We build machined and sheet-metal equipment to order, and ventilation contractors keep asking us for a four-wheeled camera robot on a cable, to look inside ducts before and after cleaning. I expect about 60 a year, each for a single customer. We'll repair them ourselves, so every spare must be something we can make or buy one at a time. There's no money for moulds or dies, and nobody here can weld thin aluminium. Materials, bought parts and our hours should stay under 2,500 euros.

It has to work in round ducts from 200 mm across and in big rectangular ones. In the big ones it goes in through a 250 x 150 mm hatch, turns round within 400 mm, clears seams and screws 15 mm high and drives at 0.3 m/s. Changing between small and large ducts happens on a ladder, so no tools. The operator needs a lit picture both ways, because backing out is half the job. Keep it under 2.5 kg. Ducts are dusty and sometimes wet: IP54.

Our console and tether exist already. The plug fits a square-flange bayonet receptacle, MIL-DTL-26482 series I, shell size 12, eight contacts. It brings 24 V, an RS-485 pair and a balanced video pair. Plan on 15 W while cruising and 35 W at peaks. The tether weighs about 50 g/m. The robot drags 40 m of it in large ducts and 20 m in small ones, perhaps round one bend. If it dies in there, the operator hauls it out by that plug, so allow a 110 N pull. People will also lean on it or drop it on a corner, so allow 150 N on any one wheel.

## Design

**Two kinds of duct**

The two kinds of duct pull in opposite directions. To clear 15 mm seams I want large wheels, and 108 mm tyres, 38 mm wide, do it. But on those tyres the cross-section only fits a circle of about 235 mm, so the robot can't enter a 200 mm duct. Something has to come off by hand.

A second set of small wheels would do, but then someone on a ladder has four more wheels to fit, and we have more to make. I prefer to let the drive belts serve as tracks. The wheels on each side must be coupled anyway, so I use a polyurethane T5 belt with teeth on both faces. With the wheels off, the robot stands on the belts. Its width is then 152 mm over the wheel hexagons, and the cross-section fits a circle of about 157 mm.

Steered front wheels lose at once. With a 135 mm wheelbase and 30 degrees of lock, the rear axle's middle runs on a radius of 135 / tan 30° = 234 mm, already too wide for 400 mm. So no wheel steers. The two sides run at different speeds, and the robot turns on the spot in a circle of about 325 mm, not counting the tether's plug.

**What the motors must give**

At 2.2 kg the robot weighs 21.6 N. If rubber on steel grips at 0.8, it can pull 17.3 N before it slips. That is 17.3 / 2 × 0.054 = 0.47 N m a side. Turning on the spot scrubs the tyres sideways: 17.3 × 67.5 / 177 = 6.6 N a side, or 0.36 N m. Forty metres of tether at a friction of 0.4 drags 7.8 N, and one right-angle bend close to the robot raises that to about 15 N, or 0.4 N m a side. A bought 25 mm gearmotor rated at 0.5 N m covers all three, and its driver limits it to 0.7 N m. At 60 rpm the tyres run at 0.34 m/s.

One motor per wheel would do away with the belt drive, but the motors are 54 mm long over gearbox and can. Two end to end need 108 mm, and the hull is 105 mm wide. Four would also strain the price. I fit two, at diagonally opposite corners: left front and right rear. Each motor's tags end 1.5 mm short of the cap on the idler opposite.

**Keeping the wheel load off the gearbox**

The tyre's middle is 36 mm outside the hull. On the motor's own 4 mm shaft, 150 N there would mean 150 × 36 / 6.3 = about 860 MPa. So each wheel has an 8 mm axle in 303 stainless, in two sealed 698 ball bearings 12.5 mm apart. The outer bearing takes 150 × 43.5 / 12.5 = 522 N, against a static rating of 910 N. The axle sees 150 × 31 / 50.3 = 92 MPa. With the load sideways at the tread, these become 648 N and 150 × 54 / 50.3 = 161 MPa, and 303 yields at 190 or more. The driven axle's head takes 9 mm of the motor shaft in a reamed bore, held by two M4 set screws, one on the flat and one square to it. At 2 N m each presses with 2,500 N, and friction alone holds about 2.3 N m. The motor would stall at 1.5.

Bearings, axle, pulley and, where there is one, the motor form a cartridge that goes in from outside. All four share one housing in 6061, turned and then milled, which keeps the cost down and gives us one spare to stock. The pilot is 1.5 mm eccentric to the axle. Turning the housing up to 30 degrees either way moves the axle 0.75 mm for belt tension, and the pilot stays in its O-ring. A sliding mount would need a slot in the hull wall, and a slot is hard to seal.

**Pulleys that are also track wheels**

Both pulleys have 42 teeth, and the belt is 480 mm long. Ordinary flanges stand above the belt, which would lift the track off the floor, so we make our own. At 69 mm diameter they stand 0.5 mm over the belt's back and 0.7 mm below its outer teeth. The outer flange unscrews to let the belt off. Round it, in a groove, a rubber ring of 2 mm cord is glued. In a 200 mm duct the ring stands 0.9 mm beyond the metal and rolls on the wall, while on a flat floor it stays 0.7 mm clear. Between the pulleys an acetal guide backs the lower run, and two cheeks hold it against side drag in a turn. On bare belts the bottom screws clear a flat floor by 5 mm.

Each pulley ends in a 12 mm hexagon that drives the wheel, and a knurled M4 hand screw holds the wheel on. The screw leaves with the wheel, whereas a fixed stud would widen the robot in small ducts.

**A hull without welds or castings**

A box milled from solid starts as 3.4 kg of aluminium. A casting needs tooling, and a welded box needs a welder. I fold the top, ends and lips from one piece of 2 mm 5052, and bond it to two milled 6061 side plates. These carry most of what needs accuracy: the cartridge bores, ledges for the bottom plate and pockets for two 8 mm bridges. The bridges tie the sides together and carry the control board. The cartridge's 45 mm flange largely sets the hull's height of 53.5 mm, leaving about 4 mm above and below.

The end walls are too thin for threads, so a 5 mm cross member lies behind each. The lamps, camera bezels and receptacle screw into it. A pull on the tether draws the rear member against the inside of the wall. Each end has a camera and two lamps. The front camera looks up 10 degrees, because its wall leans back by that much.

For sealing, there are O-rings at pilots, bezels and bridge screws, rubber lips in the bearings, one bead of sealant a side, and a foam gasket on the bottom plate. Spacers stop the gasket at 2 mm. The other hull screws end in blind holes or blind nuts, or bring their own seals.

**Wiring, assembly and repair**

The board makes 12 V from the tether's 24 V. Cruising takes about 12 × (0.6 + 0.33 + 0.13) + 0.5 = 13.2 W for motors, lamps, cameras and logic, so near 15 W after the converter. Nine plugged harnesses run through two combs, low enough to clear the motors, and none crosses a moving joint.

Cartridges, lamps and bezels are built on the bench. The cross members, with every screw started before any is tightened, go into the shell, then the side plates on sealant. Cartridges follow from outside, then the board from below, bottom plate, belts and wheels. The bonded hull is never reopened. The board comes out through the bottom, and with that side's wheels and belt off a cartridge comes out sideways after three screws, reached through the pulley's windows. A driven one must first be unplugged from the board, with the bottom plate off.

**Check against the brief**

- 200 mm round duct: the size is met with the wheels off, at about 157 mm. How it pulls there is judged with the tether below.
- Hatch 250 x 150 mm: met, 215 x 108 mm.
- Turning within 400 mm: met by the robot itself, at about 325 mm. In a 400 mm circle, 83 mm is left behind the receptacle for the plug and the cable's bend, to be tested.
- Seams of 15 mm: the clearance is met on wheels, with 18.8 mm under the belts. Climbing over them is to be tested.
- 0.3 m/s in large ducts: 0.34 at 60 rpm, to be tested under load. If 60 is the no-load speed, a straight tether leaves 60 × (1 − 0.21 / 1.5) = 52 rpm, or 0.29, and one round a bend about 0.25, so the gear ratio must change. On bare belts, 60 rpm gives 0.21.
- Change without tools: met.
- Lit picture both ways: met, one view at a time. How far the 1 W lamps light a big duct is to be tested.
- Mass: met, 2.2 kg.
- 40 m of tether in large ducts: enough on paper at a grip of 0.8, to be tested. Past a bend it takes 15 / 21.6 = 0.69, and if dust or water gives less, the tyres must change.
- 20 m in small ducts: enough on paper, to be tested. In round ducts under about 315 mm, flanges of bare aluminium would touch the wall before the belts do. At a friction of 0.2 I would expect barely 5 N of pull at 200 mm, where the walls wedge the robot most, and less in wider ones. A straight 20 m needs 4 N, and a bend about 7 N. So the outer flanges have rubber rings, which touch first in round ducts under about 460 mm. Without its wheels the robot weighs about 1.7 kg, or 16.7 N, so with hardly any wedging 7 N takes a friction of 7 / 16.7 = 0.42. I count on 0.8 for rubber on steel, which gives 0.8 × 16.7 = 13.4 N. The rings' grip in wet and dusty ducts has to be tested. Whether the body passes a bend at 200 mm isn't shown, and has to be drawn for the tightest elbow in use.
- 110 N on the plug: 27.5 N a screw is little, but the bonded hull must be hung and tested.
- 150 N on a wheel: bearings and axle hold. The hexagon joint and housing are to be tested with them.
- IP54: to be tested.
- Console's plug and lines: met in shell size and contact count, with the receptacle asked for. Supply, RS-485 and video use six of its eight contacts. I still need the plug's gender, keying and pin-out.
- 24 V, 15 W cruising, 35 W peak: about 15 and 29 W estimated, to be tested.
- Spares made or bought singly, no moulds, dies or welding: met.
- 2,500 euros: not costed. Parts and hours must be priced before release.

Three more weak spots stay open until the buyer says whether they matter. There is no brake, so only gear friction holds it on a slope, and shorted windings can do no more than slow it if it slips. There are no encoders, so the operator steers by the picture. And damage to the shell means a new hull. Work on slopes would call for motors with brakes, driving straight unaided for encoders, and a replaceable shell for screws and a gasket instead of the bond.

design.py (build123d, millimetres) builds the pieces and their assembly, and ends with product, the parts list, where each made piece names the folder of its shop programs. Its other words: bodies: what moves as one, the first standing still; joins: how the copies of a body hold; joints: a tree, each at 0 in the pose drawn; couples: gears, screws, belts and cables; rolls: how it runs on the floor; cables: drawn only; order: each copy with the way it comes from, and how far; show: about six seconds of the product at work; along: threaded on before the wire is fixed; in_place: wound, tied or threaded where it sits; yearly: how many are made in a year; spec: the ratings, loads, sizes and flows of such a product; drives: what moves each axis. Part 1 of 2:

FILE: design.py
"""Tethered four-wheeled duct inspection robot: skid steering, a camera and two lamps at each end.

The nose points to -y, so the robot's own left is +x. Heights on the hull are measured from the axles.
"""
import math

from build123d import *


# ---------------------------------------------------------------- sizes
# Running gear
TYRE_D, TYRE_W, TYRE_X = 108, 38, 88.5
AXLE_Z = TYRE_D / 2
WHEELBASE = 135
AXLE_Y = WHEELBASE / 2
LEAD_IN = 0.3

# Hull
HALF_W = 52.5
TOP, BOTTOM, CREASE = 28.5, -25, -6.5
NOSE, TAIL = -121, 103.5
TILT = 10  # the front face, and the camera in it, look upward
CHIN = NOSE + (CREASE - BOTTOM)  # foot of the 45 degree chamfer
BROW = NOSE + (TOP - CREASE) * math.tan(math.radians(TILT))
SHEET, BEND_R, EDGE_R = 2, 2, 4
SEAM = 0.1
SHELL_HALF = HALF_W - EDGE_R - SEAM  # shell and side plates meet in a sealed seam where the edge's round begins
LIP_END = 83  # the shell folds under the hull as far as this

# Side plates
SIDE_T, SIDE_WEB = 6, 2
INNER_X = HALF_W - SIDE_T
SEAT_PLAY = 0.5  # room for the bends' scatter, the powder and the sealant between shell and side plate
LEDGE_X, LEDGE_END, LEDGE_H, PAD_W, PAD_H, POST_PAD_H = 37, 93.5, 4.5, 9, 10, 13.5
LIP_HALF, LIP_ROOT = LEDGE_X - SEAT_PLAY, LEDGE_END + 2 * SEAT_PLAY  # the lips lie flush between the ledges
BOSS_X, BOSS_D, BOSS_LOBE_R = 39.5, 35, 3.5
CORNER_R, FINE_R, SEAT_R = 3.5, 1.7, 1.5
POST_Y, POST_Z = 18.5, 16

# Bottom plate
PLATE_W, PLATE_ENDS, PLATE_T, PLATE_R = 97, (-104, 98), 1.5, 5
GASKET_T, GASKET_FREE, GASKET_INSET = 2, 3, 2
GASKET_STOP, STOP_HOLE = (5, 3.2, GASKET_T), 4.6  # the screws clamp through spacers, which the foam grips
MIDDLE_ROW, END_ROW, BOTTOM_THREAD = 31, LEDGE_END - PAD_W / 2, 5.5
BOTTOM_ROWS = (-END_ROW, -MIDDLE_ROW, MIDDLE_ROW, END_ROW)
BOTTOM_OUTER_X, BOTTOM_INNER_X = 41.5, 21
LEDGE_SCREWS = [(s * BOTTOM_OUTER_X, y) for s in (1, -1) for y in BOTTOM_ROWS]
LIP_SCREWS = [(s * BOTTOM_INNER_X, y) for s in (1, -1) for y in (-END_ROW, END_ROW)]

# Screw holes
M3_CLEAR, M4_CLEAR, HEAD_WELL = 3.4, 4.5, 6.4
CORE = {3: 2.5, 4: 3.3}
CLINCH_HOLE, CLINCH_SHANK, CLINCH_THREAD, CLINCH_H = 4.2, 1.4, 5, 8.5
RUN_OUT = 2  # of a blind hole, past its thread

# Optics, in the planes of the two end faces, as seen from outside
OPTICS_Z = 10
FRONT_LAMPS = [(-31.5, 0), (31.5, 0)]
REAR_LAMPS = [(-37, -10.5), (37, 14)]
REAR_CAMERA = (-37, 14)
RECEPTACLE = (0, 9.5)
LAMP_D, LAMP_H, LAMP_R, LAMP_THREAD, LAMP_STEM, LAMP_BORE = 24, 6.5, 2.3, 10, 11.5, 5
LAMP_RING_D, LAMP_RING_H = 19, 0.8  # the raised ring round the lens
LAMP_SEAM_Z, LAMP_SEAM_W, LAMP_SEAM_DEPTH = 2.2, 0.5, 0.3
LAMP_TAIL, LAMP_HEX = 3.5, 7  # behind the cross member the stem ends in a hexagon for a 7 mm spanner
GROMMET_BORE, GROMMET_L, GROMMET_LIP_D, GROMMET_LIP_T = 3, 4, 7, 1
LED_D, LED_SEAT, LED_T, PHOSPHOR_D, PHOSPHOR_T = 14.8, 2.5, 1, 7.6, 0.5
LED_NOTCH_R, LED_NOTCH_W, LED_PAD_R, LEAD_CONE = 4.1, 1.3, 6.3, 11.5  # the leads fan out in a cone, and rise through the module's notches
LENS_D, LENS_SEAT, LENS_DOME = 16, 5, 3
FINE_PITCH, THREAD_LEAD, GLUE_PLAY = 1, 0.7, 0.2
NECK_L, RELIEF_W = 0.5, 2  # each stem's thread ends in a relief, and could run on 1 mm after its collar has landed
CORD, CORD_ROOM, FINE_CORD, FINE_CORD_ROOM = 1.5, 1.15, 1, 0.75  # O-ring cords, and what they are squeezed to
LAMP_COLLAR = 14.4  # each bezel stops on a collar, with a face seal round it under the flange
BEZEL_H, BEZEL_STEM, BEZEL_LAND, WINDOW_SEAT, WINDOW_T = 2.2, 9.5, 0.8, -1, 1.5
BEZEL_TAIL, BEZEL_SLOT_W, BEZEL_SLOT_DEPTH = 2, 2.5, 1.5  # a camera bezel's stem ends in a cross slot for a blade key
FRONT_BEZEL = dict(d=23, collar=20.4, thread=18, bore=14.5, aperture=13)
REAR_BEZEL = dict(d=17, collar=14.4, thread=12, bore=9, aperture=7.5)
STRETCH, SHELL_PLAY = 0.4, 0.5  # a ring's bore is so much less than what it sits on, and a hole in the shell so much more
FRONT_SPACER_L, REAR_SPACER_L, SPACER_THREAD = 11, 8, 4.5
FRONT_SPACER_AF, REAR_SPACER_AF = 4, 3  # the rear stand-offs are slim, to clear the side plate however their corners stand
CAMERA_BOARD_T = 1.2
FRONT_CAMERA_HOLES = [(x, y) for x in (-10.5, 10.5) for y in (-10.5, 10.5)]
REAR_CAMERA_HOLES = [(-7, 7), (7, -7)]
FLANGE_SQUARE, FLANGE_HOLES, RECEPTACLE_T, RECEPTACLE_CUTOUT = 26.2, 20.6, 1.6, 18  # MIL-DTL-26482 series I, shell size 12
RECEPTACLE_GASKET_T, RECEPTACLE_GASKET_FREE = 0.8, 1
RECEPTACLE_SCREWS = [(RECEPTACLE[0] + x * FLANGE_HOLES / 2, RECEPTACLE[1] + y * FLANGE_HOLES / 2) for x in (-1, 1) for y in (-1, 1)]
CONTACTS = [(4 * math.cos(math.radians(a)), 4 * math.sin(math.radians(a))) for a in (15, 315, 75, 255, 135, 195)]
SPARE_CONTACTS = [(-1.3, 0), (1.3, 0)]
CONTACT_TAIL = -11
KEYWAYS = [(90, 3.2), (195, 1.6), (230, 1.6), (305, 1.6), (355, 1.6)]  # angle and width; the wide one is the master

# Cross members and board bridges
MEMBER_T, MEMBER_HALF = 5, INNER_X - SEAT_PLAY
MEMBER_PILOT_D, MEMBER_PILOT_BORE, MEMBER_PILOT_H = 12.4, 10.4, 1.5
FRONT_MEMBER_SPAN, REAR_MEMBER_SPAN = (-13, 13), (-18.5, 23.5)
FRONT_CAMERA_DEPTH, REAR_CAMERA_DEPTH = SHEET + MEMBER_T + FRONT_SPACER_L, SHEET + MEMBER_T + REAR_SPACER_L
BRIDGE_W, BRIDGE_END_X, BRIDGE_BOSS_D, BRIDGE_BOSS_H, BRIDGE_THREAD = 8, 48, 7, 3, 8.5
BRIDGE_POCKET, BRIDGE_SEAL, BRIDGE_GLAND = (BRIDGE_W + 0.2, BRIDGE_W + 2.6, SEAT_R), 4, 6
BOARD_W, BOARD_L, BOARD_T, BOARD_R, BOARD_HOLE_X = 68, 84, 1.6, 3, 28
BOARD_Z = POST_Z - BRIDGE_W / 2 - BRIDGE_BOSS_H
BOARD_HOLES = [(x * BOARD_HOLE_X, y * POST_Y) for x in (-1, 1) for y in (-1, 1)]

# Axle cartridges
AXLE_D, BEARING_D, BEARING_W = 8, 19, 6  # ball bearing 698-2RS, static rating 910 N
INNER_BEARING_X, OUTER_BEARING_X = 42, 54.5  # 150 N on a wheel is 520 N on the outer one
SEAT_X = OUTER_BEARING_X + BEARING_W  # the journal ends, and the pulley's seat begins
JOURNAL_D = AXLE_D + 0.004  # k5 in the inner rings; the outer rings sit in H7 between lip and cover
INNER_SHOULDER, OUTER_SHOULDER, END_FLOAT = 10.8, 16.5, 0.1  # an axle floats less than the gearbox's shaft does
SPACER_BORE, SPACER_L = AXLE_D + 0.1, OUTER_BEARING_X - INNER_BEARING_X - BEARING_W
SLIP = 0.04  # taken off a spigot or shaft that slides in by hand
MOTOR_X, COVER_PROUD = 29, 0.2  # the motor's face, and the back of each cover, stand just clear of the housing's end
HOUSING_X, HOUSING_D, HOUSING_LIP = MOTOR_X + COVER_PROUD, 29, 1
NOSE_D, NOSE_X = 23, SEAT_X + HOUSING_LIP  # the boss behind each pulley holds a bearing
ECCENTRIC, SWING = 1.5, 30  # a housing turns so many degrees each way about its pilot, which moves the axle 0.75 each way
PILOT_D, PILOT_X, GLAND_DEPTH, SEAL_LEAD = 30, 41, 2.4, 0.5
HOUSING_SEAL, HOUSING_GLAND = PILOT_D - 0.5, PILOT_D + 2 * CORD_ROOM
HOUSING_FLANGE_D, HOUSING_FLANGE_T, RECESS_D = 45, 3, 45.4
RECESS_X = HALF_W - HOUSING_FLANGE_T
HOUSING_PCD, HOUSING_ANGLES, PIN_ANGLES, HOUSING_THREAD = 39, (90, 210, 330), (30, 150, 270), 6
COVER_D, COVER_T, COVER_L, COVER_BORE = 23, 5.5, INNER_BEARING_X - END_FLOAT - MOTOR_X, 9
COVER_WALL, COVER_THREAD, COVER_CORE = 2.5, 6.8, 7.6
COVER_SCREW_X, COVER_ANGLES, COVER_FLAT_R, COVER_FLAT_L = 32, (45, 135), 13.5, 6
DOWEL_D, DOWEL_L, DOWEL_DEPTH, DOWEL_HOLE, DOWEL_ANGLE, DOWEL_SLOT = 2, 6, 4, 4.6, 90, 2.2  # a dowel clocks each cover in its housing
DRIVE_END_X, IDLER_END_X, AXLE_TIP_X = 32, 41, 75.5
# The coupling: a reamed bore that takes 9 mm of the motor's shaft, and two M4 set screws, one on the flat and one square to it.
# At 2 N m each presses with 2500 N: friction alone then holds 2.3 N m, against 0.7 at the current limit and 1.5 at stall.
COUPLING_D, COUPLING_SPAN, COUPLING_ANGLES = 14, (35, 41.5), (270, 0)
COUPLING_X, COUPLING_DEPTH, COUPLING_CORE, COUPLING_TAP_R, COUPLING_SCREW_L = sum(COUPLING_SPAN) / 2, 10, 3.8, 0.2, 5
SET_SCREW_X, FLAT_R, FLAT_L, AXLE_THREAD = 65, 3.2, 6, 9.5

# Gearmotor, 25 mm
GEARBOX_D, GEARBOX_L, MOTOR_D, MOTOR_L = 25, 23, 24.4, 31
MOTOR_PILOT, MOTOR_HOLES, SHAFT_D, SHAFT_L, SHAFT_FLAT = 7, 17, 4, 12, 1.5
TAG_Y, TAG_L = 8, 2.5

# Belt drive: T5, toothed on both faces
PITCH, PULLEY_TEETH = 5, 42
BELT_TEETH = PULLEY_TEETH + round(2 * WHEELBASE / PITCH)
BELT_X, BELT_W, BELT_BACK, TOOTH_H, TOOTH_ROOT, TOOTH_TIP = 62.5, 10, 1, 1.2, 2.6, 1.7
PULLEY_D, PULLEY_W = 66, 11
GAP_DEPTH, GAP_TOP, GAP_FLOOR, GAP_R = 1.5, 3.2, 2, 1.3  # T5 gaps, their floors rounded for an end mill
FLANGE_D, FLANGE_T, GUIDE_BEVEL = 69, 1.5, 0.5  # both flanges stand 0.5 over the belt's back, and 0.7 under its outer teeth
FLARE_H, FLARE_ANGLE = 0.7, 20  # their rims lean away from the belt, and lead it in
FLARE_DEPTH = FLARE_H * math.tan(math.radians(FLARE_ANGLE))
FLANGE_BORE, FLANGE_PCD, FLANGE_THREAD = 51, 57, 5.5
FLANGE_SPIGOT, PULLEY_HALF = FLANGE_BORE - 0.1, PULLEY_W / 2 + FLANGE_T
RING_BORE, RING_CORD, RING_WALL = 65, 2, 0.6  # a rubber ring round each outer flange rolls on the wall of a small round duct
RING_Z, RING_STEP = RING_WALL + RING_CORD / 2, 63.4  # its seat is thicker than the flange, and begins outside the screws' heads
RING_LIP_H, RING_LIP_T, RING_LIP_Z = 0.3, 0.4, RING_Z + 0.75  # a low lip keeps it from creeping off
PULLEY_HUB_D, PULLEY_RIM_D, SPOKE_W, PULLEY_THREAD_R, KEY_WELL = 18, 48, 8, 11, 4.2
CUP_X = NOSE_X + 0.5  # the housing's nose reaches into the pulley
HEX_AF, HEX_CORNERS, HEX_END_X, HEX_TIP = 12, 13, 76, 10.4  # 12 mm wheel hexagon, with a lead-in of 0.8 on its flats
GUIDE_W, GUIDE_L, GUIDE_TOP, GUIDE_SEAT, GUIDE_HEAD = 10, 56, -10, 3, 4.5
SOLE_Z, SOLE_L, SOLE_RAMP = -(PULLEY_D / 2 - TOOTH_H - 0.3), 44, 2
CHEEK_H, CHEEK_TOP, CHEEK_PROUD, CHEEK_FLARE = 2.5, -27, PULLEY_HALF - GUIDE_W / 2, 0.7  # in line with the flanges, and clear of the tyres
CHEEK_L = SOLE_L - (GUIDE_L - SOLE_L) * CHEEK_H / SOLE_RAMP
POST_D = 6
POST_PRESS, POST_SOCKET_D, POST_SOCKET, POST_THREAD = 0.1, 6.2, 3, 7.5
POST_L = BELT_X - GUIDE_W / 2 + GUIDE_SEAT - (HALF_W - POST_SOCKET)

# Wheel: 1.9 inch rim
BEAD_D, BEAD_IN, BEAD_OUT = 48, 9, 13.5
RIM_D, RIM_W, RIM_WELL_D, RIM_BORE, RIM_DISC = 53, 30, 45, 42, (-0.5, 2.5)
RIM_WINDOWS, RIM_WINDOW_D, RIM_WINDOW_PCD, RIM_PCD = 6, 7, 32, 22
RIM_MOUTH, RIM_FLARE_Z = 47, 11
RIM_ANGLES = (30, 150, 270)
HUB_D, HUB_FLANGE_D, HUB_FLANGE_T, HUB_PILOT, HUB_NOSE, HUB_SOCKET, HUB_BORE, HUB_FLOOR = 18, 28, 5, 12, 3.5, 6, 7.4, 3
HUB_L = TYRE_X + RIM_DISC[0] - HEX_END_X
KNOB_D, KNOB_H, KNOB_CHAMFER, KNOB_RECESS, KNOB_RECESS_DEPTH = 12, 13, 0.6, 6, 1.5
KNOB_SHANK_D, KNOB_SHANK_L, KNOB_THREAD = 7, 13, 11
BRAKE_D, BRAKE_W, BRAKE_Z = 5, 2, 2.5  # an O-ring keeps the hand screw from turning loose, and stays in the hub when it is undone
TREAD_PITCHES, TREAD_DEPTH, GROOVE = 28, 3, 1.5

# Sockets on the board: the sizes of each series, then x and y on the robot, and turn
JST = {"PH": dict(pitch=2, ends=1.95, span=(-2.8, 1.7), height=6, plug=8), "XH": dict(pitch=2.5, ends=2.45, span=(-3.4, 2.35), height=7, plug=9.8)}
SOCKET_ROW = 37
TETHER_SOCKETS = [(-3, SOCKET_ROW, 0)]
MOTOR_SOCKETS = [(-29, -30, 90), (29, 30, 270)]
CAMERA_SOCKETS = [(0, -SOCKET_ROW, 180), (12.5, SOCKET_ROW, 0)]
LAMP_SOCKETS = [(-22, -SOCKET_ROW, 180), (22, -SOCKET_ROW, 180), (22, SOCKET_ROW, 0), (-22, SOCKET_ROW, 0)]
HARNESS_Z = AXLE_Z - 16  # the leads pass under the motors
MOTOR_LEADS_APART, LAMP_LEADS_APART, MOTOR_LEAD_JOG = 1.6, 1.6, 10
COMB_Y, COMB_T, COMB_H, COMB_SLOT, COMB_MOUTH = 44.5, 3, 12.5, 1.6, 1.8
COMB_TAB_H, COMB_GROOVE_W, COMB_GROOVE_DEPTH = 5, 3.3, 2.5  # its tabs slide up into the ledges, and the gasket shuts them in
COMB_GROUPS = [(-29, 3.6), (-22, 3.6), (-3, 14.6), (12.5, 5.6), (22, 3.6), (29, 3.6)]  # middle and width of each run of leads

UP = (Align.CENTER, Align.CENTER, Align.MIN)
DOWN = (Align.CENTER, Align.CENTER, Align.MAX)

# The two end faces and the underside of the hull, z pointing outward
FRONT_FACE = Plane((0, NOSE + (OPTICS_Z - CREASE) * math.tan(math.radians(TILT)), OPTICS_Z), x_dir=(1, 0, 0),
                   z_dir=(0, -math.cos(math.radians(TILT)), math.sin(math.radians(TILT))))
REAR_FACE = Plane((0, TAIL, 0), x_dir=(-1, 0, 0), z_dir=(0, 1, 0))
LIP_FACE = Plane((0, 0, BOTTOM), x_dir=(1, 0, 0), z_dir=(0, 0, -1))


# ---------------------------------------------------------------- shared sketches
def polar(d, angles):
    return [(d / 2 * math.cos(math.radians(a)), d / 2 * math.sin(math.radians(a))) for a in angles]


def half_section(*points):
    """The (radius, z) outline of a turned piece."""
    with BuildSketch(Plane.XZ) as section:
        Polygon(*points, align=None)
    return section.sketch


def hull_outline(inset=0):
    """The hull from the side, as (y, z)."""
    with BuildSketch() as outline:
        Polygon((TAIL, BOTTOM), (TAIL, TOP), (BROW, TOP), (NOSE, CREASE), (CHIN, BOTTOM), align=None)
        fillet(outline.vertices(), BEND_R + SHEET)
        if inset:
            offset(amount=-inset)
    return outline.sketch


def boss_outline():
    """A ring round an axle cartridge, with a lobe behind each screw."""
    with BuildSketch() as outline:
        Circle(BOSS_D / 2)
        with Locations(*polar(HOUSING_PCD, HOUSING_ANGLES)):
            Circle(BOSS_LOBE_R)
        fillet([v for v in outline.vertices() if math.isclose(math.hypot(v.X, v.Y), BOSS_D / 2) and abs(v.Y) > 1], FINE_R)
    return outline.sketch


def blind_thread(d, depth):
    """A tapped hole with its run-out, at each of the current places."""
    Hole(d / 2, depth)
    Hole(CORE[d] / 2, depth + RUN_OUT)


# ---------------------------------------------------------------- hull
def lip_notches():
    """What is cut from the shell's underside, seen from above: the opening, and room for the two ledges."""
    with BuildSketch() as notches:
        Rectangle(2 * HALF_W, 2 * LIP_END)
        with Locations((-HALF_W, 0), (HALF_W, 0)):
            RectangleRounded(2 * (HALF_W - LIP_HALF), 2 * LIP_ROOT, SEAT_PLAY)
    return notches.sketch


def make_shell():
    with BuildPart() as shell:
        with BuildSketch(Plane.YZ):
            add(hull_outline())
            add(hull_outline(SHEET), mode=Mode.SUBTRACT)
        extrude(amount=SHELL_HALF, both=True)
        extrude(Plane.XY.offset(BOTTOM) * lip_notches(), amount=2 * SHEET, both=True, mode=Mode.SUBTRACT)
        for face, at, d in shell_holes():
            with Locations(face.location * Pos(*at)):
                Hole(d / 2, SHEET + 0.5)
    return shell.part


def shell_holes():
    """Face, place and diameter of each hole in the shell. The seals lie on its outer face, round the holes."""
    return [
        (FRONT_FACE, (0, 0), FRONT_BEZEL["thread"] + SHELL_PLAY),
        *[(FRONT_FACE, at, MEMBER_PILOT_D + SHELL_PLAY) for at in FRONT_LAMPS],
        (REAR_FACE, REAR_CAMERA, REAR_BEZEL["thread"] + SHELL_PLAY),
        (REAR_FACE, RECEPTACLE, RECEPTACLE_CUTOUT),
        *[(REAR_FACE, at, MEMBER_PILOT_D + SHELL_PLAY) for at in REAR_LAMPS],
        *[(REAR_FACE, at, M3_CLEAR) for at in RECEPTACLE_SCREWS],
        *[(LIP_FACE, at, CLINCH_HOLE) for at in LIP_SCREWS],
    ]


def make_left_side_plate():
    """x runs to the rear, y up, and z = 0 is the outer face. Only the cartridges and the bridges' screws pass through it, each in an O-ring."""
    seat_y, cartridges = BOTTOM + SHEET + SEAT_PLAY, [(-AXLE_Y, ECCENTRIC), (AXLE_Y, ECCENTRIC)]
    with BuildPart() as plate:
        extrude(hull_outline(), amount=-SIDE_T)
        fillet(plate.faces().sort_by(Axis.Z)[-1].edges(), EDGE_R)
        split(bisect_by=Plane.XY.offset(-EDGE_R))
        # Seat for the shell; the bead of sealant on it runs on round the ends of the ledge
        with BuildSketch(Plane.XY.offset(-EDGE_R)) as seat:
            add(hull_outline(SHEET + SEAT_PLAY))
            with Locations((0, BOTTOM)):
                Rectangle(2 * LEDGE_END, LEDGE_H, align=UP[1:])
            fillet([v for v in seat.vertices() if math.isclose(abs(v.X), LEDGE_END) and math.isclose(v.Y, seat_y)], SEAT_R)
        extrude(amount=EDGE_R - SIDE_T)
        # Ledge for the bottom plate, with pads round the blind holes
        with BuildSketch(Plane.XY.offset(-SIDE_T)) as ledge:
            with Locations((0, BOTTOM)):
                Rectangle(2 * LEDGE_END, LEDGE_H, align=UP[1:])
            with Locations((-END_ROW, BOTTOM), (END_ROW, BOTTOM)):
                Rectangle(PAD_W, PAD_H, align=UP[1:])
            with Locations((-POST_Y, BOTTOM), (POST_Y, BOTTOM)):
                Rectangle(PAD_W, POST_PAD_H, align=UP[1:])
            with Locations(*[(s * (POST_Y + COMB_Y) / 2, BOTTOM) for s in (-1, 1)]):
                Rectangle(COMB_Y - POST_Y + PAD_W, PAD_H, align=UP[1:])
            fillet(ledge.vertices().filter_by_position(Axis.Y, BOTTOM + 1, 0), FINE_R)
        extrude(amount=LEDGE_X - INNER_X)
        with BuildSketch(Plane.XY.offset(-SIDE_T)):
            with Locations(*cartridges):
                add(boss_outline())
        extrude(amount=BOSS_X - INNER_X)
        # Pockets that save weight
        with BuildSketch(Plane.XY.offset(-SIDE_WEB)) as pockets:
            Polygon((-42, -9), (42, -9), (42, 22), (-42, 22), align=None)
            Polygon((-113, -6), (-106, -12), (-93, -12), (-93, 22), (-108, 22), align=None)
            with Locations((-POST_Y, TOP), (POST_Y, TOP)):
                Rectangle(13, 2 * (TOP - POST_Z + 8), mode=Mode.SUBTRACT)
            fillet(pockets.vertices(), CORNER_R)
        extrude(amount=SIDE_WEB - SIDE_T, mode=Mode.SUBTRACT)
        # Each cartridge: recess for its flange, gland for its O-ring, H7 bore for its pilot, three blind holes
        with Locations(*cartridges):
            Hole(RECESS_D / 2, HOUSING_FLANGE_T)
            with Locations((0, 0, -HOUSING_FLANGE_T)):
                CounterSinkHole(HOUSING_GLAND / 2, HOUSING_GLAND / 2 + SEAL_LEAD, GLAND_DEPTH, 90)
                with Locations((0, 0, -GLAND_DEPTH)):
                    CounterSinkHole(PILOT_D / 2, PILOT_D / 2 + LEAD_IN, RECESS_X - BOSS_X, 90)
                with Locations(*polar(HOUSING_PCD, HOUSING_ANGLES)):
                    blind_thread(3, HOUSING_THREAD)
        # Each bridge: a pocket that keeps it from turning, with an O-ring round the screw in its floor
        with Locations((-POST_Y, POST_Z), (POST_Y, POST_Z)):
            Hole(M3_CLEAR / 2, SIDE_T)
            with Locations((0, 0, BRIDGE_END_X - HALF_W)):
                Cylinder(BRIDGE_GLAND / 2, FINE_CORD_ROOM, align=UP, mode=Mode.SUBTRACT)
        with BuildSketch(Plane.XY.offset(-SIDE_T)):
            with Locations((-POST_Y, POST_Z), (POST_Y, POST_Z)):
                RectangleRounded(*BRIDGE_POCKET)
        extrude(amount=BRIDGE_END_X - INNER_X, mode=Mode.SUBTRACT)
        # Sockets for the guide posts, grooves for the combs, and the bottom plate's holes
        with Locations((-POST_Y, -POST_Z), (POST_Y, -POST_Z)):
            CounterSinkHole(POST_SOCKET_D / 2, POST_SOCKET_D / 2 + LEAD_IN, POST_SOCKET, 90)
            with Locations((0, 0, -POST_SOCKET)):
                blind_thread(3, POST_THREAD)
        with BuildSketch(Plane.XY.offset(LEDGE_X - HALF_W)):
            with Locations((-COMB_Y, BOTTOM), (COMB_Y, BOTTOM)):
                SlotCenterToCenter(2 * (COMB_TAB_H - 0.5), COMB_GROOVE_W, rotation=90)
        extrude(amount=COMB_GROOVE_DEPTH, mode=Mode.SUBTRACT)
        with Locations(*[Pos(y, BOTTOM, BOTTOM_OUTER_X - HALF_W) * Rot(90, 0, 0) for y in BOTTOM_ROWS]):
            blind_thread(3, BOTTOM_THREAD)
    return plate.part


def make_right_side_plate():
    with BuildPart() as plate:
        add(mirror(make_left_side_plate(), Plane.YZ, mode=Mode.PRIVATE))
    return plate.part


def cross_member(span, lamps, holes):
    """A bar behind an end face, located in the shell by a pilot round each lamp and free of the side plates. z = 0 lies on the shell"""
    with BuildPart() as member:
        with Locations((0, sum(span) / 2)):
            Box(2 * MEMBER_HALF, span[1] - span[0], MEMBER_T, align=DOWN)
        for at, d in holes:
            with Locations(at):
                Hole(d / 2, MEMBER_T)
                if d > LAMP_THREAD:
                    CounterSinkHole(d / 2, d / 2 + LEAD_IN, 1, 90)
        with Locations(*lamps):
            Cylinder(MEMBER_PILOT_D / 2, MEMBER_PILOT_H, align=UP)
            Cylinder(MEMBER_PILOT_BORE / 2, MEMBER_PILOT_H, align=UP, mode=Mode.SUBTRACT)
            CounterSinkHole(LAMP_THREAD / 2, MEMBER_PILOT_BORE / 2, 1, 118)
        chamfer(member.edges().group_by(Axis.Z)[-1].sort_by(SortBy.RADIUS)[-2:], LEAD_IN)
    return member.part


FRONT_MEMBER_HOLES = [((0, 0), FRONT_BEZEL["thread"]), *[(at, LAMP_THREAD) for at in FRONT_LAMPS], *[(at, 2) for at in FRONT_CAMERA_HOLES]]
REAR_MEMBER_HOLES = [(RECEPTACLE, RECEPTACLE_CUTOUT), (REAR_CAMERA, REAR_BEZEL["thread"]), *[(at, LAMP_THREAD) for at in REAR_LAMPS],
                     *[(at, 3) for at in RECEPTACLE_SCREWS], *[((REAR_CAMERA[0] + x, REAR_CAMERA[1] + y), 2) for x, y in REAR_CAMERA_HOLES]]


def make_front_cross_member():
    return cross_member(FRONT_MEMBER_SPAN, FRONT_LAMPS, FRONT_MEMBER_HOLES)


def make_rear_cross_member():
    return cross_member(REAR_MEMBER_SPAN, REAR_LAMPS, REAR_MEMBER_HOLES)


def make_board_bridge():
    """Ties the side plates together, and carries the board on two bosses"""
    with BuildPart() as bridge:
        Box(2 * BRIDGE_END_X, BRIDGE_W, BRIDGE_W)
        chamfer(bridge.edges().filter_by(Axis.Z), LEAD_IN)
        with Locations((-BOARD_HOLE_X, 0, BRIDGE_W / 2), (BOARD_HOLE_X, 0, BRIDGE_W / 2)):
            Cylinder(BRIDGE_BOSS_D / 2, BRIDGE_BOSS_H, align=UP)
            Hole(3 / 2)
        with Locations(*[Pos(s * BRIDGE_END_X, 0) * Rot(0, s * 90, 0) for s in (-1, 1)]):
            blind_thread(3, BRIDGE_THREAD)
    return bridge.part


def make_bottom_plate():
    with BuildPart() as plate:
        with BuildSketch():
            with Locations((0, sum(PLATE_ENDS) / 2)):
                RectangleRounded(PLATE_W, PLATE_ENDS[1] - PLATE_ENDS[0], PLATE_R)
            with Locations(*LEDGE_SCREWS, *LIP_SCREWS):
                Circle(M3_CLEAR / 2, mode=Mode.SUBTRACT)
        extrude(amount=PLATE_T)
    return plate.part


def make_bottom_gasket():
    """Self-adhesive closed-cell EPDM, drawn at its free thickness."""
    with BuildPart() as gasket:
        with BuildSketch():
            with Locations((0, sum(PLATE_ENDS) / 2)):
                RectangleRounded(PLATE_W - 2 * GASKET_INSET, PLATE_ENDS[1] - PLATE_ENDS[0] - 2 * GASKET_INSET, PLATE_R - GASKET_INSET)
            RectangleRounded(2 * LEDGE_X, 2 * LIP_END, 3, mode=Mode.SUBTRACT)
            with Locations(*LEDGE_SCREWS, *LIP_SCREWS):
                Circle(STOP_HOLE / 2, mode=Mode.SUBTRACT)
        extrude(amount=GASKET_FREE)
    return gasket.part


# ---------------------------------------------------------------- axle cartridges
def radial(z, r, angles):
    """Places round the axle's line, z pointing away from it."""
    return [Pos(0, 0, z) * Rot(0, 0, a) * Pos(r, 0) * Rot(0, 90, 0) for a in angles]


def housing_slots():
    with BuildSketch() as slots:
        with BuildLine(mode=Mode.PRIVATE) as way:
            CenterArc((0, 0), HOUSING_PCD / 2, -SWING, 2 * SWING)
        for angle in HOUSING_ANGLES:
            SlotArc(way.wire(), M3_CLEAR, rotation=angle)
    return slots.sketch


def make_bearing_housing():
    """z is the distance from the robot's middle. Flange, pilot and body are eccentric: turned in its O-ring, the housing tensions the belt."""
    c, pilot, body = LEAD_IN, (PILOT_D - SLIP) / 2, HOUSING_D / 2
    with BuildPart() as housing:
        revolve(Pos(0, ECCENTRIC) * half_section(
            (0, HOUSING_X), (body, HOUSING_X), (body, PILOT_X), (pilot, PILOT_X + SEAL_LEAD), (pilot, RECESS_X), (HOUSING_FLANGE_D / 2, RECESS_X),
            (HOUSING_FLANGE_D / 2, HALF_W), (0, HALF_W)), Axis((0, ECCENTRIC, 0), (0, 0, 1)))
        revolve(half_section((0, HALF_W), (NOSE_D / 2, HALF_W), (NOSE_D / 2, NOSE_X - c), (NOSE_D / 2 - c, NOSE_X), (0, NOSE_X)), Axis.Z)
        # Lip, seat of both bearings, and seat of the cover
        Hole(OUTER_SHOULDER / 2, NOSE_X)
        with Locations(Pos(0, 0, MOTOR_X + COVER_L) * Rot(180, 0, 0)):
            CounterSinkHole(BEARING_D / 2, BEARING_D / 2 + c, SEAT_X - MOTOR_X - COVER_L, 90)
        with Locations(Pos(0, 0, HOUSING_X) * Rot(180, 0, 0)):
            CounterSinkHole(COVER_D / 2, COVER_D / 2 + c, COVER_L - COVER_PROUD, 90)
        # Slots for the three screws, and between them holes for a pin spanner
        extrude(Pos(0, ECCENTRIC, HALF_W) * housing_slots(), amount=-HOUSING_FLANGE_T, mode=Mode.SUBTRACT)
        with Locations(*[(x, y + ECCENTRIC, HALF_W) for x, y in polar(HOUSING_PCD, PIN_ANGLES)]):
            Hole(M3_CLEAR / 2, HOUSING_FLANGE_T)
        # A slot for the cover's dowel, flats and holes for its screws, and two ways for a key to the coupling
        with Locations(*radial(HOUSING_X, COVER_BORE, [DOWEL_ANGLE])):
            Box(2 * (COVER_SCREW_X - HOUSING_X + DOWEL_SLOT / 2), DOWEL_SLOT, body, align=UP, mode=Mode.SUBTRACT)
        with Locations(*radial(HOUSING_X, COVER_FLAT_R, COVER_ANGLES)):
            Box(2 * COVER_FLAT_L, HOUSING_D, 2 * ECCENTRIC, align=UP, mode=Mode.SUBTRACT)
        with Locations(*radial(COVER_SCREW_X, COVER_FLAT_R, COVER_ANGLES)):
            Hole(M3_CLEAR / 2, COVER_FLAT_R - COVER_BORE)
        with Locations(*radial(COUPLING_X, pilot, COUPLING_ANGLES)):
            Hole(M4_CLEAR / 2, pilot - COVER_BORE)
    return housing.part


def make_bearing_cap():
    """A cup that plugs the housing: its rim stops on the floor of its seat, and shuts the bearings in. z = 0 is its back."""
    c, outside, room, screws = LEAD_IN, (COVER_D - SLIP) / 2, OUTER_SHOULDER / 2, COVER_SCREW_X - MOTOR_X
    with BuildPart() as cover:
        revolve(half_section(
            (0, 0), (outside, 0), (outside, COVER_L - c), (outside - c, COVER_L), (room, COVER_L), (room, COVER_T),
            (COVER_BORE / 2, COVER_T), (COVER_BORE / 2, COVER_WALL), (0, COVER_WALL)), Axis.Z)
        with Locations(*radial(screws, outside, COVER_ANGLES)):
            Hole(3 / 2, COVER_THREAD)
            Hole(CORE[3] / 2, COVER_CORE)
        with Locations(*radial(screws, outside, [DOWEL_ANGLE])):
            Hole(DOWEL_D / 2, DOWEL_HOLE)
    return cover.part


def mount_notches():
    """Wells for the motor's screws, open to the side."""
    with BuildSketch() as notches:
        with PolarLocations(MOTOR_HOLES / 2 + HEAD_WELL / 2, 2):
            SlotCenterToCenter(HEAD_WELL, HEAD_WELL)
    return notches.sketch


def make_motor_mount():
    """The cap, opened for the motor. The coupling turns in its cup. The key reaches one set screw through a notch, and the other through a hole."""
    with BuildPart() as mount:
        add(make_bearing_cap())
        Hole(MOTOR_PILOT / 2)  # face of a 25 mm gearmotor: 7 mm pilot, two M3 at 17
        extrude(Pos(0, 0, COVER_WALL) * mount_notches(), amount=COVER_L, mode=Mode.SUBTRACT)
        with Locations((-MOTOR_HOLES / 2, 0), (MOTOR_HOLES / 2, 0)):
            Hole(M3_CLEAR / 2)
        with Locations(*radial(COUPLING_X - MOTOR_X, COVER_D / 2, COUPLING_ANGLES[:1])):
            Hole(M4_CLEAR / 2, COVER_D / 2 - COVER_BORE / 2)
    return mount.part


def axle(*inner_end):
    """z is the distance from the robot's middle. inner_end: the (radius, z) outline as far as the outer journal."""
    seat, c = (AXLE_D - SLIP) / 2, LEAD_IN
    with BuildPart() as shaft:
        revolve(half_section(*inner_end, (JOURNAL_D / 2, SEAT_X), (seat, SEAT_X), (seat, AXLE_TIP_X - c), (seat - c, AXLE_TIP_X), (0, AXLE_TIP_X)), Axis.Z)
        with Locations((0, -FLAT_R, SET_SCREW_X)):
            Box(AXLE_D, AXLE_D, FLAT_L, align=(Align.CENTER, Align.MAX, Align.CENTER), mode=Mode.SUBTRACT)
        with Locations((0, 0, AXLE_TIP_X)):
            blind_thread(4, AXLE_THREAD)
    return shaft.part


def make_idler_axle():
    """A bearing is pressed against each side of its collar."""
    collar, journal, seat, c, shoulder = INNER_SHOULDER / 2, JOURNAL_D / 2, (AXLE_D - SLIP) / 2, LEAD_IN, INNER_BEARING_X + BEARING_W
    return axle((0, IDLER_END_X), (seat - c, IDLER_END_X), (seat, IDLER_END_X + c), (seat, INNER_BEARING_X), (journal, INNER_BEARING_X), (journal, shoulder),
                (collar, shoulder), (collar, OUTER_BEARING_X), (journal, OUTER_BEARING_X))


def make_drive_axle():
    """Its head is the coupling. Both bearings, with a spacer between them, are pressed on from the wheel's end."""
    nose, head, collar, c, (x0, x1) = AXLE_D / 2, COUPLING_D / 2, INNER_SHOULDER / 2, LEAD_IN, COUPLING_SPAN
    with BuildPart() as shaft:
        add(axle((0, DRIVE_END_X), (nose - c, DRIVE_END_X), (nose, DRIVE_END_X + c), (nose, x0), (head, x0), (head, x1),
                 (collar, x1), (collar, INNER_BEARING_X), (JOURNAL_D / 2, INNER_BEARING_X)))
        with Locations(Pos(0, 0, DRIVE_END_X) * Rot(180, 0, 0)):
            CounterSinkHole(SHAFT_D / 2, SHAFT_D / 2 + c, COUPLING_DEPTH, 90)  # 4 H7, for the shaft of a 25 mm gearmotor
            Hole(COUPLING_CORE / 2, COUPLING_DEPTH + 1)
        with Locations(*radial(COUPLING_X, head, COUPLING_ANGLES)):
            Hole(4 / 2, head - COUPLING_TAP_R)
    return shaft.part


def make_bearing_spacer():
    return sleeve(INNER_SHOULDER, SPACER_BORE, SPACER_L)


def sleeve(outside, bore, length):
    with BuildPart() as ring:
        Cylinder(outside / 2, length, align=UP)
        Hole(bore / 2)
    return ring.part


# ---------------------------------------------------------------- belt drive
def pulley_windows():
    """Three windows that save weight and let a key through to the housing screws"""
    with BuildSketch() as windows:
        Circle(PULLEY_RIM_D / 2)
        Circle(PULLEY_HUB_D / 2, mode=Mode.SUBTRACT)
        with PolarLocations(0, 3, 30):
            Rectangle(PULLEY_D, SPOKE_W, align=(Align.MIN, Align.CENTER), mode=Mode.SUBTRACT)
        fillet(windows.vertices(), CORNER_R)
    return windows.sketch


def tooth_gap():
    tip, root = PULLEY_D / 2, PULLEY_D / 2 - GAP_DEPTH
    with BuildSketch() as gap:
        Polygon((root, -GAP_FLOOR / 2), (tip, -GAP_TOP / 2), (tip, GAP_TOP / 2), (root, GAP_FLOOR / 2), align=None)
        fillet(gap.vertices().group_by(Axis.X)[0], GAP_R)
    return gap.sketch


def make_pulley():
    """Teeth, inner flange and wheel hexagon in one. It also serves as a track wheel, so its flanges stay under the belt's outer teeth."""
    tip, nose, hex_end, gap = PULLEY_D / 2, BELT_X - SEAT_X, HEX_END_X - BELT_X, tooth_gap()
    rim, face = FLANGE_D / 2, -PULLEY_W / 2
    with BuildPart() as pulley:
        revolve(half_section((0, 0), (HEX_CORNERS / 2, 0), (HEX_CORNERS / 2, hex_end - (HEX_CORNERS - HEX_TIP) / 2), (HEX_TIP / 2, hex_end), (0, hex_end)), Axis.Z)
        with BuildSketch():
            RegularPolygon(HEX_AF / 2, 6, major_radius=False)
        extrude(amount=hex_end, mode=Mode.INTERSECT)
        with BuildSketch():
            Circle(tip)
            with PolarLocations(0, PULLEY_TEETH, 180 / PULLEY_TEETH):
                add(gap, mode=Mode.SUBTRACT)
        extrude(amount=PULLEY_W / 2, both=True)
        revolve(half_section((0, -PULLEY_HALF), (rim, -PULLEY_HALF), (rim, face - FLARE_DEPTH), (rim - FLARE_H, face), (0, face)), Axis.Z)
        Cylinder(FLANGE_SPIGOT / 2, PULLEY_HALF, align=UP)
        # Cup round the housing's nose, and a boss that bears on the outer bearing's inner ring
        with Locations((0, 0, CUP_X - BELT_X)):
            Cylinder(PULLEY_RIM_D / 2, PULLEY_W, align=DOWN, mode=Mode.SUBTRACT)
        Cylinder(INNER_SHOULDER / 2, nose, align=DOWN)
        extrude(pulley_windows(), amount=PULLEY_HALF, both=True, mode=Mode.SUBTRACT)
        with Locations(Pos(0, 0, -nose) * Rot(180, 0, 0)):
            CounterSinkHole(AXLE_D / 2, AXLE_D / 2 + LEAD_IN, nose + hex_end, 90)
        with Locations(*[(x, y, PULLEY_W / 2) for x, y in polar(FLANGE_PCD, HOUSING_ANGLES)]):
            blind_thread(3, FLANGE_THREAD)
        # Set screw down one spoke, on the axle's flat
        with Locations(Pos(0, -tip, SET_SCREW_X - BELT_X) * Rot(90, 0, 0)):
            CounterBoreHole(4 / 2, KEY_WELL / 2, tip - PULLEY_THREAD_R, tip)
    return pulley.part


def make_pulley_flange():
    """The outer flange, which comes off for the belt; z = 0 faces the belt. On bare tracks in a narrow round duct, its rubber ring rolls on the wall."""
    bore, rim, seat, step = FLANGE_BORE / 2, FLANGE_D / 2, RING_BORE / 2, RING_STEP / 2
    lip, end = seat + RING_LIP_H, RING_LIP_Z + RING_LIP_T
    with BuildPart() as flange:
        revolve(half_section(
            (bore, 0), (rim - FLARE_H, 0), (rim, FLARE_DEPTH), (rim, RING_WALL), (seat, RING_WALL), (seat, RING_LIP_Z), (lip, RING_LIP_Z),
            (lip, end - LEAD_IN), (lip - LEAD_IN, end), (step, end), (step, FLANGE_T), (bore, FLANGE_T)), Axis.Z)
        with Locations(*polar(FLANGE_PCD, HOUSING_ANGLES)):
            Hole(M3_CLEAR / 2)
    return flange.part


def make_belt():
    land = PULLEY_D / 2 + 0.02
    half = BELT_TEETH // 2
    straight = round(WHEELBASE / PITCH)
    # Each tooth's place has y pointing out of the loop
    places = [Pos(AXLE_Y - k * PITCH, 0) for k in range(straight)] + [Pos(-AXLE_Y, 0) * Rot(0, 0, k * 360 / PULLEY_TEETH) for k in range(half - straight)]
    with BuildPart() as belt:
        with BuildSketch():
            SlotCenterToCenter(WHEELBASE, 2 * (land + BELT_BACK))
            SlotCenterToCenter(WHEELBASE, 2 * land, mode=Mode.SUBTRACT)
            with Locations(*places, *[Rot(0, 0, 180) * place for place in places]):
                middle, height = land + BELT_BACK / 2, BELT_BACK / 2 + TOOTH_H
                base = TOOTH_TIP + (TOOTH_ROOT - TOOTH_TIP) * height / TOOTH_H
                Polygon((-base / 2, middle), (-TOOTH_TIP / 2, middle - height), (TOOTH_TIP / 2, middle - height),
                        (base / 2, middle), (TOOTH_TIP / 2, middle + height), (-TOOTH_TIP / 2, middle + height), align=None)
        extrude(amount=BELT_W / 2, both=True)
    return belt.part


def guide_outline():
    with BuildSketch() as outline:
        half = [(CHEEK_L / 2, SOLE_Z - CHEEK_H), (GUIDE_L / 2, SOLE_Z + SOLE_RAMP), (GUIDE_L / 2 - 3, GUIDE_TOP)]
        Polygon(*half, *[(-x, y) for x, y in reversed(half)], align=None)
        fillet(outline.vertices(), 3)
    return outline.sketch


def cheek_outline():
    with BuildSketch() as outline:
        add(guide_outline())
        with Locations((0, CHEEK_TOP)):
            Rectangle(SOLE_L, GUIDE_L, align=DOWN[1:], mode=Mode.INTERSECT)
    return outline.sketch


def guide_channel():
    """The belt's way between the cheeks, seen from below; it widens at both ends."""
    with BuildSketch() as channel:
        side = [(-SOLE_L / 2, PULLEY_W / 2 + CHEEK_FLARE), (-CHEEK_L / 2, PULLEY_W / 2), (CHEEK_L / 2, PULLEY_W / 2), (SOLE_L / 2, PULLEY_W / 2 + CHEEK_FLARE)]
        Polygon(*[(x, -y) for x, y in side], *reversed(side), align=None)
    return channel.sketch


def make_belt_guide():
    """Backs the belt's lower run when it serves as a track, and holds it between two cheeks against the side drag of a skid turn"""
    with BuildPart() as guide:
        extrude(guide_outline(), amount=GUIDE_W)
        extrude(Pos(0, 0, GUIDE_W / 2) * cheek_outline(), amount=GUIDE_W / 2 + CHEEK_PROUD, both=True)
        levels = guide.edges().group_by(Axis.Z)
        chamfer(levels[0] + levels[-1], GUIDE_BEVEL)
        extrude(Plane.XZ.offset(-SOLE_Z) * Pos(0, GUIDE_W / 2) * guide_channel(), amount=CHEEK_H, mode=Mode.SUBTRACT)
        with Locations((-POST_Y, -POST_Z), (POST_Y, -POST_Z)):
            Hole((POST_D - POST_PRESS) / 2, GUIDE_SEAT)
            with Locations((0, 0, GUIDE_W)):
                CounterBoreHole(M3_CLEAR / 2, POST_D / 2, GUIDE_HEAD)
    return guide.part


def make_guide_post():
    """Pressed into the guide; its other end stands in a socket of the side plate."""
    with BuildPart() as post:
        add(sleeve(POST_D, M3_CLEAR, POST_L))
        chamfer(post.edges().filter_by(GeomType.CIRCLE).sort_by(SortBy.RADIUS)[-2:], LEAD_IN)
    return post.part


# ---------------------------------------------------------------- wheel
def hub_socket():
    with BuildSketch() as socket:
        RegularPolygon((HEX_AF + 0.1) / 2, 6, major_radius=False)
        fillet(socket.vertices(), 1.6)
    return socket.sketch


def make_wheel_hub():
    """z = 0 bears on the end of the pulley's hexagon"""
    c, pilot = LEAD_IN, (HUB_PILOT - SLIP) / 2
    with BuildPart() as hub:
        revolve(half_section(
            (0, -HUB_SOCKET), (HUB_D / 2 - c, -HUB_SOCKET), (HUB_D / 2, c - HUB_SOCKET), (HUB_D / 2, HUB_L - HUB_FLANGE_T), (HUB_FLANGE_D / 2, HUB_L - HUB_FLANGE_T),
            (HUB_FLANGE_D / 2, HUB_L), (pilot, HUB_L), (pilot, HUB_L + HUB_NOSE - c), (pilot - c, HUB_L + HUB_NOSE), (0, HUB_L + HUB_NOSE)), Axis.Z)
        extrude(hub_socket(), amount=-HUB_SOCKET, mode=Mode.SUBTRACT)
        with Locations((0, 0, HUB_L + HUB_NOSE)):
            CounterBoreHole(M4_CLEAR / 2, HUB_BORE / 2, HUB_L + HUB_NOSE - HUB_FLOOR)
            CounterSinkHole(HUB_BORE / 2, HUB_BORE / 2 + 2 * LEAD_IN, 1, 90)
        with Locations(*[(x, y, HUB_L) for x, y in polar(RIM_PCD, RIM_ANGLES)]):
            Hole(3 / 2, HUB_FLANGE_T)
    return hub.part


def make_rim():
    with BuildPart() as rim:
        side = [(RIM_WELL_D / 2, BEAD_IN), (BEAD_D / 2, BEAD_IN), (BEAD_D / 2, BEAD_OUT), (RIM_D / 2, BEAD_OUT), (RIM_D / 2, RIM_W / 2 - LEAD_IN),
                (RIM_D / 2 - LEAD_IN, RIM_W / 2), (RIM_MOUTH / 2, RIM_W / 2), (RIM_BORE / 2, RIM_FLARE_Z)]
        revolve(half_section(
            *side, (RIM_BORE / 2, RIM_DISC[1]), (HUB_PILOT / 2, RIM_DISC[1]), (HUB_PILOT / 2, RIM_DISC[0] + LEAD_IN),
            (HUB_PILOT / 2 + LEAD_IN, RIM_DISC[0]), (RIM_BORE / 2, RIM_DISC[0]),
            *[(r, -z) for r, z in reversed(side)]), Axis.Z)
        with PolarLocations(RIM_WINDOW_PCD / 2, RIM_WINDOWS):
            Hole(RIM_WINDOW_D / 2)
        with Locations(*polar(RIM_PCD, RIM_ANGLES)):
            Hole(M3_CLEAR / 2)
    return rim.part


def make_hand_screw():
    """Knurled; z = 0 is the shoulder that clamps the hub."""
    top, c, groove = KNOB_SHANK_L + KNOB_H, KNOB_CHAMFER, sleeve(KNOB_D, BRAKE_D, BRAKE_W)
    with BuildPart() as screw:
        revolve(half_section(
            (0, -KNOB_THREAD), (2 - c, -KNOB_THREAD), (2, c - KNOB_THREAD), (2, 0), (KNOB_SHANK_D / 2, 0), (KNOB_SHANK_D / 2, KNOB_SHANK_L),
            (KNOB_D / 2 - c, KNOB_SHANK_L), (KNOB_D / 2, KNOB_SHANK_L + c), (KNOB_D / 2, top - c), (KNOB_D / 2 - c, top), (0, top)), Axis.Z)
        with Locations((0, 0, top)):
            Hole(KNOB_RECESS / 2, KNOB_RECESS_DEPTH)
        add(Pos(0, 0, BRAKE_Z - BRAKE_W / 2) * groove, mode=Mode.SUBTRACT)
    return screw.part


def tyre_section(inner_r, *steps, crown=None):
    """A section that is even about z = 0. Each step from (inner_r, 0) is a point, or (via, point) of an arc; crown is the radius in the middle."""
    with BuildSketch(Plane.XZ) as section:
        with BuildLine():
            at = (inner_r, 0)
            for step in steps:
                if isinstance(step[0], tuple):
                    ThreePointArc(at, *step)
                    at = step[1]
                else:
                    Line(at, step)
                    at = step
            mirror(about=Plane.XZ)
            if crown:
                ThreePointArc(at, (crown, 0), (at[0], -at[1]))
            else:
                Line(at, (at[0], -at[1]))
        make_face()
    return section.sketch


def make_tyre_foam():
    with BuildPart() as foam:
        revolve(tyre_section(28, (28, 11), ((35, 15), (44, 15.4)), (47.5, 12), (TYRE_D / 2 - TREAD_DEPTH - 2, 5)), Axis.Z)
    return foam.part


def tread_block(cell, section):
    """One block: a cell of the pattern, (along, across), less half a groove, under the tread's section."""
    middle = (min(v for v, _ in cell) + max(v for v, _ in cell)) / 2
    with BuildPart() as block:
        revolve(section, Axis.Z, 40)
        with BuildSketch(Plane.YZ.rotated((0, 0, 20))):
            Polygon(*[(v - middle, z) for v, z in cell], align=None)
            offset(amount=-GROOVE / 2, kind=Kind.INTERSECTION)
        extrude(amount=TYRE_D, dir=(*polar(2, [20])[0], 0), mode=Mode.INTERSECT)
    return Rot(0, 0, math.degrees(2 * middle / TYRE_D) - 20) * block.part

def make_tyre():
    """Crawler tyre: two rows of angular blocks between shoulder lugs, every other one scooped."""
    r, w, bead = TYRE_D / 2, TYRE_W / 2, BEAD_D / 2
    floor, pitch = r - TREAD_DEPTH, math.pi * TYRE_D / TREAD_PITCHES
    root = [(48.5, 13), (46, w - 2.4), (43, w - 2.2)]
    full = tyre_section(floor - 0.8, *root, (44, w), (48.5, w - 0.3), (50.8, w - 1.7), (math.sqrt(r ** 2 - 14.6 ** 2), 14.6), crown=r)
    scooped = tyre_section(floor - 0.8, *root, (44, w - 0.5), (47.5, w - 1), (49.9, w - 2.7), (51.1, 13.6), (math.sqrt(r ** 2 - 13.6 ** 2), 13.6), crown=r)
    centre = [(-3, 2.3), (3, -2.3), (pitch - 3, 2.3), (6.5, 10), (0.8, 8)]
    shoulder = [(0.8, 8), (6.5, 10), (pitch - 3, 2.3), (pitch + 0.8, 8), (pitch + 2, 12.5), (pitch - 0.6, w + 2), (1.6, w + 2), (2.4, 12.5)]
    block, lugs = tread_block(centre, full), [tread_block(shoulder, section) for section in (full, scooped)]
    with BuildPart() as tyre:
        revolve(tyre_section(bead, (bead, BEAD_OUT), (RIM_D / 2 + 0.2, BEAD_OUT), (RIM_D / 2 + 0.8, RIM_W / 2), ((34, w - 2), (41, w - 1.2)),
                             (46, w - 1.6), (49.3, 14.2), (floor, 5.5)), Axis.Z)
        add(make_tyre_foam(), mode=Mode.SUBTRACT)
        revolve(tyre_section(bead - 1, (bead - 1, BEAD_IN + 0.5), (26.5, BEAD_IN + 0.5), (28, 11)), Axis.Z, mode=Mode.SUBTRACT)
        add([Rot(flip, 0, 0) * Rot(0, 0, k * 360 / TREAD_PITCHES) * part for flip in (0, 180) for k in range(TREAD_PITCHES) for part in (block, lugs[k % 2])], clean=False)
    return tyre.part


# ---------------------------------------------------------------- lamps, cameras, receptacle
def stem_outline(thread, length, tail, collar):
    """A bezel's (radius, z) from the end of its stem: a plain tail, the thread, its relief, a neck, and the collar that bears on the shell at z = 0."""
    crest, root, start, end = thread / 2, thread / 2 - THREAD_LEAD, tail - length, -NECK_L - RELIEF_W
    return [(root, -length), (root, start), (crest, start + THREAD_LEAD), (crest, end), (root, end), (root, -NECK_L), (crest, -NECK_L), (crest, 0),
            (collar / 2, 0), (collar / 2, FINE_CORD_ROOM)]


def lamp_hexagon():
    with BuildSketch() as hexagon:
        RegularPolygon(LAMP_HEX / 2, 6, major_radius=False)
    return hexagon.sketch


def make_lamp_bezel():
    """A spanner on its tail draws the collar onto the shell with 2 N m. The M10 x 1 stem takes the LED's heat to the cross member."""
    ring, shoulder, seam = LAMP_RING_D / 2, LAMP_H - LAMP_RING_H, sleeve(LAMP_D, LAMP_D - 2 * LAMP_SEAM_DEPTH, LAMP_SEAM_W)
    with BuildPart() as bezel:
        revolve(half_section(
            (0, -LAMP_STEM), *stem_outline(LAMP_THREAD, LAMP_STEM, LAMP_TAIL, LAMP_COLLAR), (LAMP_D / 2, FINE_CORD_ROOM), (LAMP_D / 2, shoulder),
            (ring, shoulder), (ring, LAMP_H - LEAD_IN), (ring - LEAD_IN, LAMP_H), (0, LAMP_H)), Axis.Z)
        fillet(bezel.edges().filter_by(GeomType.CIRCLE).group_by(SortBy.RADIUS)[-1].sort_by(Axis.Z)[-1], LAMP_R)
        add(Pos(0, 0, LAMP_SEAM_Z) * seam, mode=Mode.SUBTRACT)
        with BuildSketch(Plane.XY.offset(-LAMP_STEM)):
            Circle(LAMP_THREAD / 2)
            add(lamp_hexagon(), mode=Mode.SUBTRACT)
        extrude(amount=LAMP_TAIL, mode=Mode.SUBTRACT)
        with Locations((0, 0, LAMP_H)):
            Hole((LED_D + GLUE_PLAY) / 2, LAMP_H - LED_SEAT)
            Hole((LENS_D + GLUE_PLAY) / 2, LAMP_H - LENS_SEAT)
        with Locations((0, 0, LED_SEAT)):
            CounterSinkHole(LAMP_BORE / 2, LEAD_CONE / 2, LED_SEAT + LAMP_STEM, 90)
    return bezel.part


def make_led_module():
    """Each lead rises through a notch to its pad on the lit face."""
    with BuildPart() as led:
        Cylinder(LED_D / 2, LED_T, align=UP)
        Cylinder(PHOSPHOR_D / 2, LED_T + PHOSPHOR_T, align=UP)
        with PolarLocations(LED_NOTCH_R, 2):
            Box(LED_D, LED_NOTCH_W, LED_T, align=(Align.MIN, Align.CENTER, Align.MIN), mode=Mode.SUBTRACT)
    return led.part


def make_grommet():
    with BuildPart() as grommet:
        Cylinder((LAMP_BORE - GLUE_PLAY) / 2, GROMMET_L, align=UP)
        Cylinder(GROMMET_LIP_D / 2, GROMMET_LIP_T, align=DOWN)
        Hole(GROMMET_BORE / 2)
    return grommet.part


def make_potting():
    """Silicone, poured round the leads from the grommet up to the LED's back"""
    bore, cone = LAMP_BORE / 2, LEAD_CONE / 2
    with BuildPart() as potting:
        revolve(half_section((0, GROMMET_L - LAMP_STEM), (bore, GROMMET_L - LAMP_STEM), (bore, LED_SEAT - cone + bore), (cone, LED_SEAT), (0, LED_SEAT)), Axis.Z)
    return potting.part


def make_lamp_lens():
    edge = LAMP_H - LENS_SEAT
    with BuildPart() as lens:
        with BuildSketch(Plane.XZ):
            with BuildLine():
                Polyline((0, edge + LENS_DOME), (0, 0), (LENS_D / 2, 0), (LENS_D / 2, edge))
                TangentArc((0, edge + LENS_DOME), (LENS_D / 2, edge), tangent=(1, 0))
            make_face()
        revolve(axis=Axis.Z)
    return lens.part


def camera_bezel(d, collar, thread, bore, aperture):
    """A sunk cone round the window, on a fine-threaded stem. Before the camera goes in, a key in the tail's slot draws the collar onto the shell with 1 N m."""
    with BuildPart() as bezel:
        revolve(half_section(
            (bore / 2, -BEZEL_STEM), *stem_outline(thread, BEZEL_STEM, BEZEL_TAIL, collar), (d / 2, FINE_CORD_ROOM), (d / 2, BEZEL_H - LEAD_IN), (d / 2 - LEAD_IN, BEZEL_H),
            (d / 2 - BEZEL_LAND, BEZEL_H), (aperture / 2, WINDOW_SEAT + BEZEL_LAND), (aperture / 2, WINDOW_SEAT), (bore / 2, WINDOW_SEAT)), Axis.Z)
        with Locations((0, 0, -BEZEL_STEM)):
            Box(thread, BEZEL_SLOT_W, BEZEL_SLOT_DEPTH, align=UP, mode=Mode.SUBTRACT)
    return bezel.part


def make_front_camera_bezel():
    return camera_bezel(**FRONT_BEZEL)


def make_rear_camera_bezel():
    return camera_bezel(**REAR_BEZEL)


def make_window(bezel):
    with BuildPart() as window:
        Cylinder((bezel["bore"] - GLUE_PLAY) / 2, WINDOW_T, align=DOWN)
    return window.part


def make_camera_spacer(length, across_flats):
    """A male-female M2 stand-off; z = 0 bears on the cross member."""
    with BuildPart() as spacer:
        with BuildSketch():
            RegularPolygon(across_flats / 2, 6, major_radius=False)
        extrude(amount=length)
        Cylinder(2 / 2, SPACER_THREAD, align=DOWN)
        with Locations((0, 0, length)):
            Hole(2 / 2, SPACER_THREAD)
    return spacer.part


def make_camera_board(side, holes, plug):
    """z = 0 is the face with the sensor; the leads leave the socket on its back."""
    with BuildPart() as board:
        with BuildSketch():
            RectangleRounded(side, side, 1.5)
            with Locations(*holes):
                Circle(1.1, mode=Mode.SUBTRACT)
        extrude(amount=-CAMERA_BOARD_T)
        with Locations((*plug[0], -CAMERA_BOARD_T)):
            Box(*plug[1], 3, align=DOWN)
    return board.part


def make_camera_lens(depth, holder, thread, head):
    front = depth + WINDOW_SEAT - WINDOW_T - 0.3
    with BuildPart() as lens:
        Box(holder, holder, 5, align=UP)
        revolve(half_section(
            (0, 5), (thread / 2, 5), (thread / 2, 9), (head / 2, 9), (head / 2, front), (0.39 * head, front), (0.37 * head, front - 1), (0.3 * head, front - 1),
            (0.3 * head, front - 0.3), (0.25 * head, front - 0.3), (0.18 * head, front - 1.5), (0, front - 1.5)), Axis.Z)
        with Locations((0, 0, front - 0.4 - head / 4)):
            Sphere(head / 4)
    return lens.part


def receptacle_flange(bore):
    with BuildSketch() as flange:
        RectangleRounded(FLANGE_SQUARE, FLANGE_SQUARE, 2)
        Circle(bore / 2, mode=Mode.SUBTRACT)
        with GridLocations(FLANGE_HOLES, FLANGE_HOLES, 2, 2):
            Circle(3.2 / 2, mode=Mode.SUBTRACT)
    return flange.sketch


def make_receptacle_gasket():
    with BuildPart() as gasket:
        extrude(receptacle_flange(RECEPTACLE_CUTOUT), amount=RECEPTACLE_GASKET_FREE)
    return gasket.part
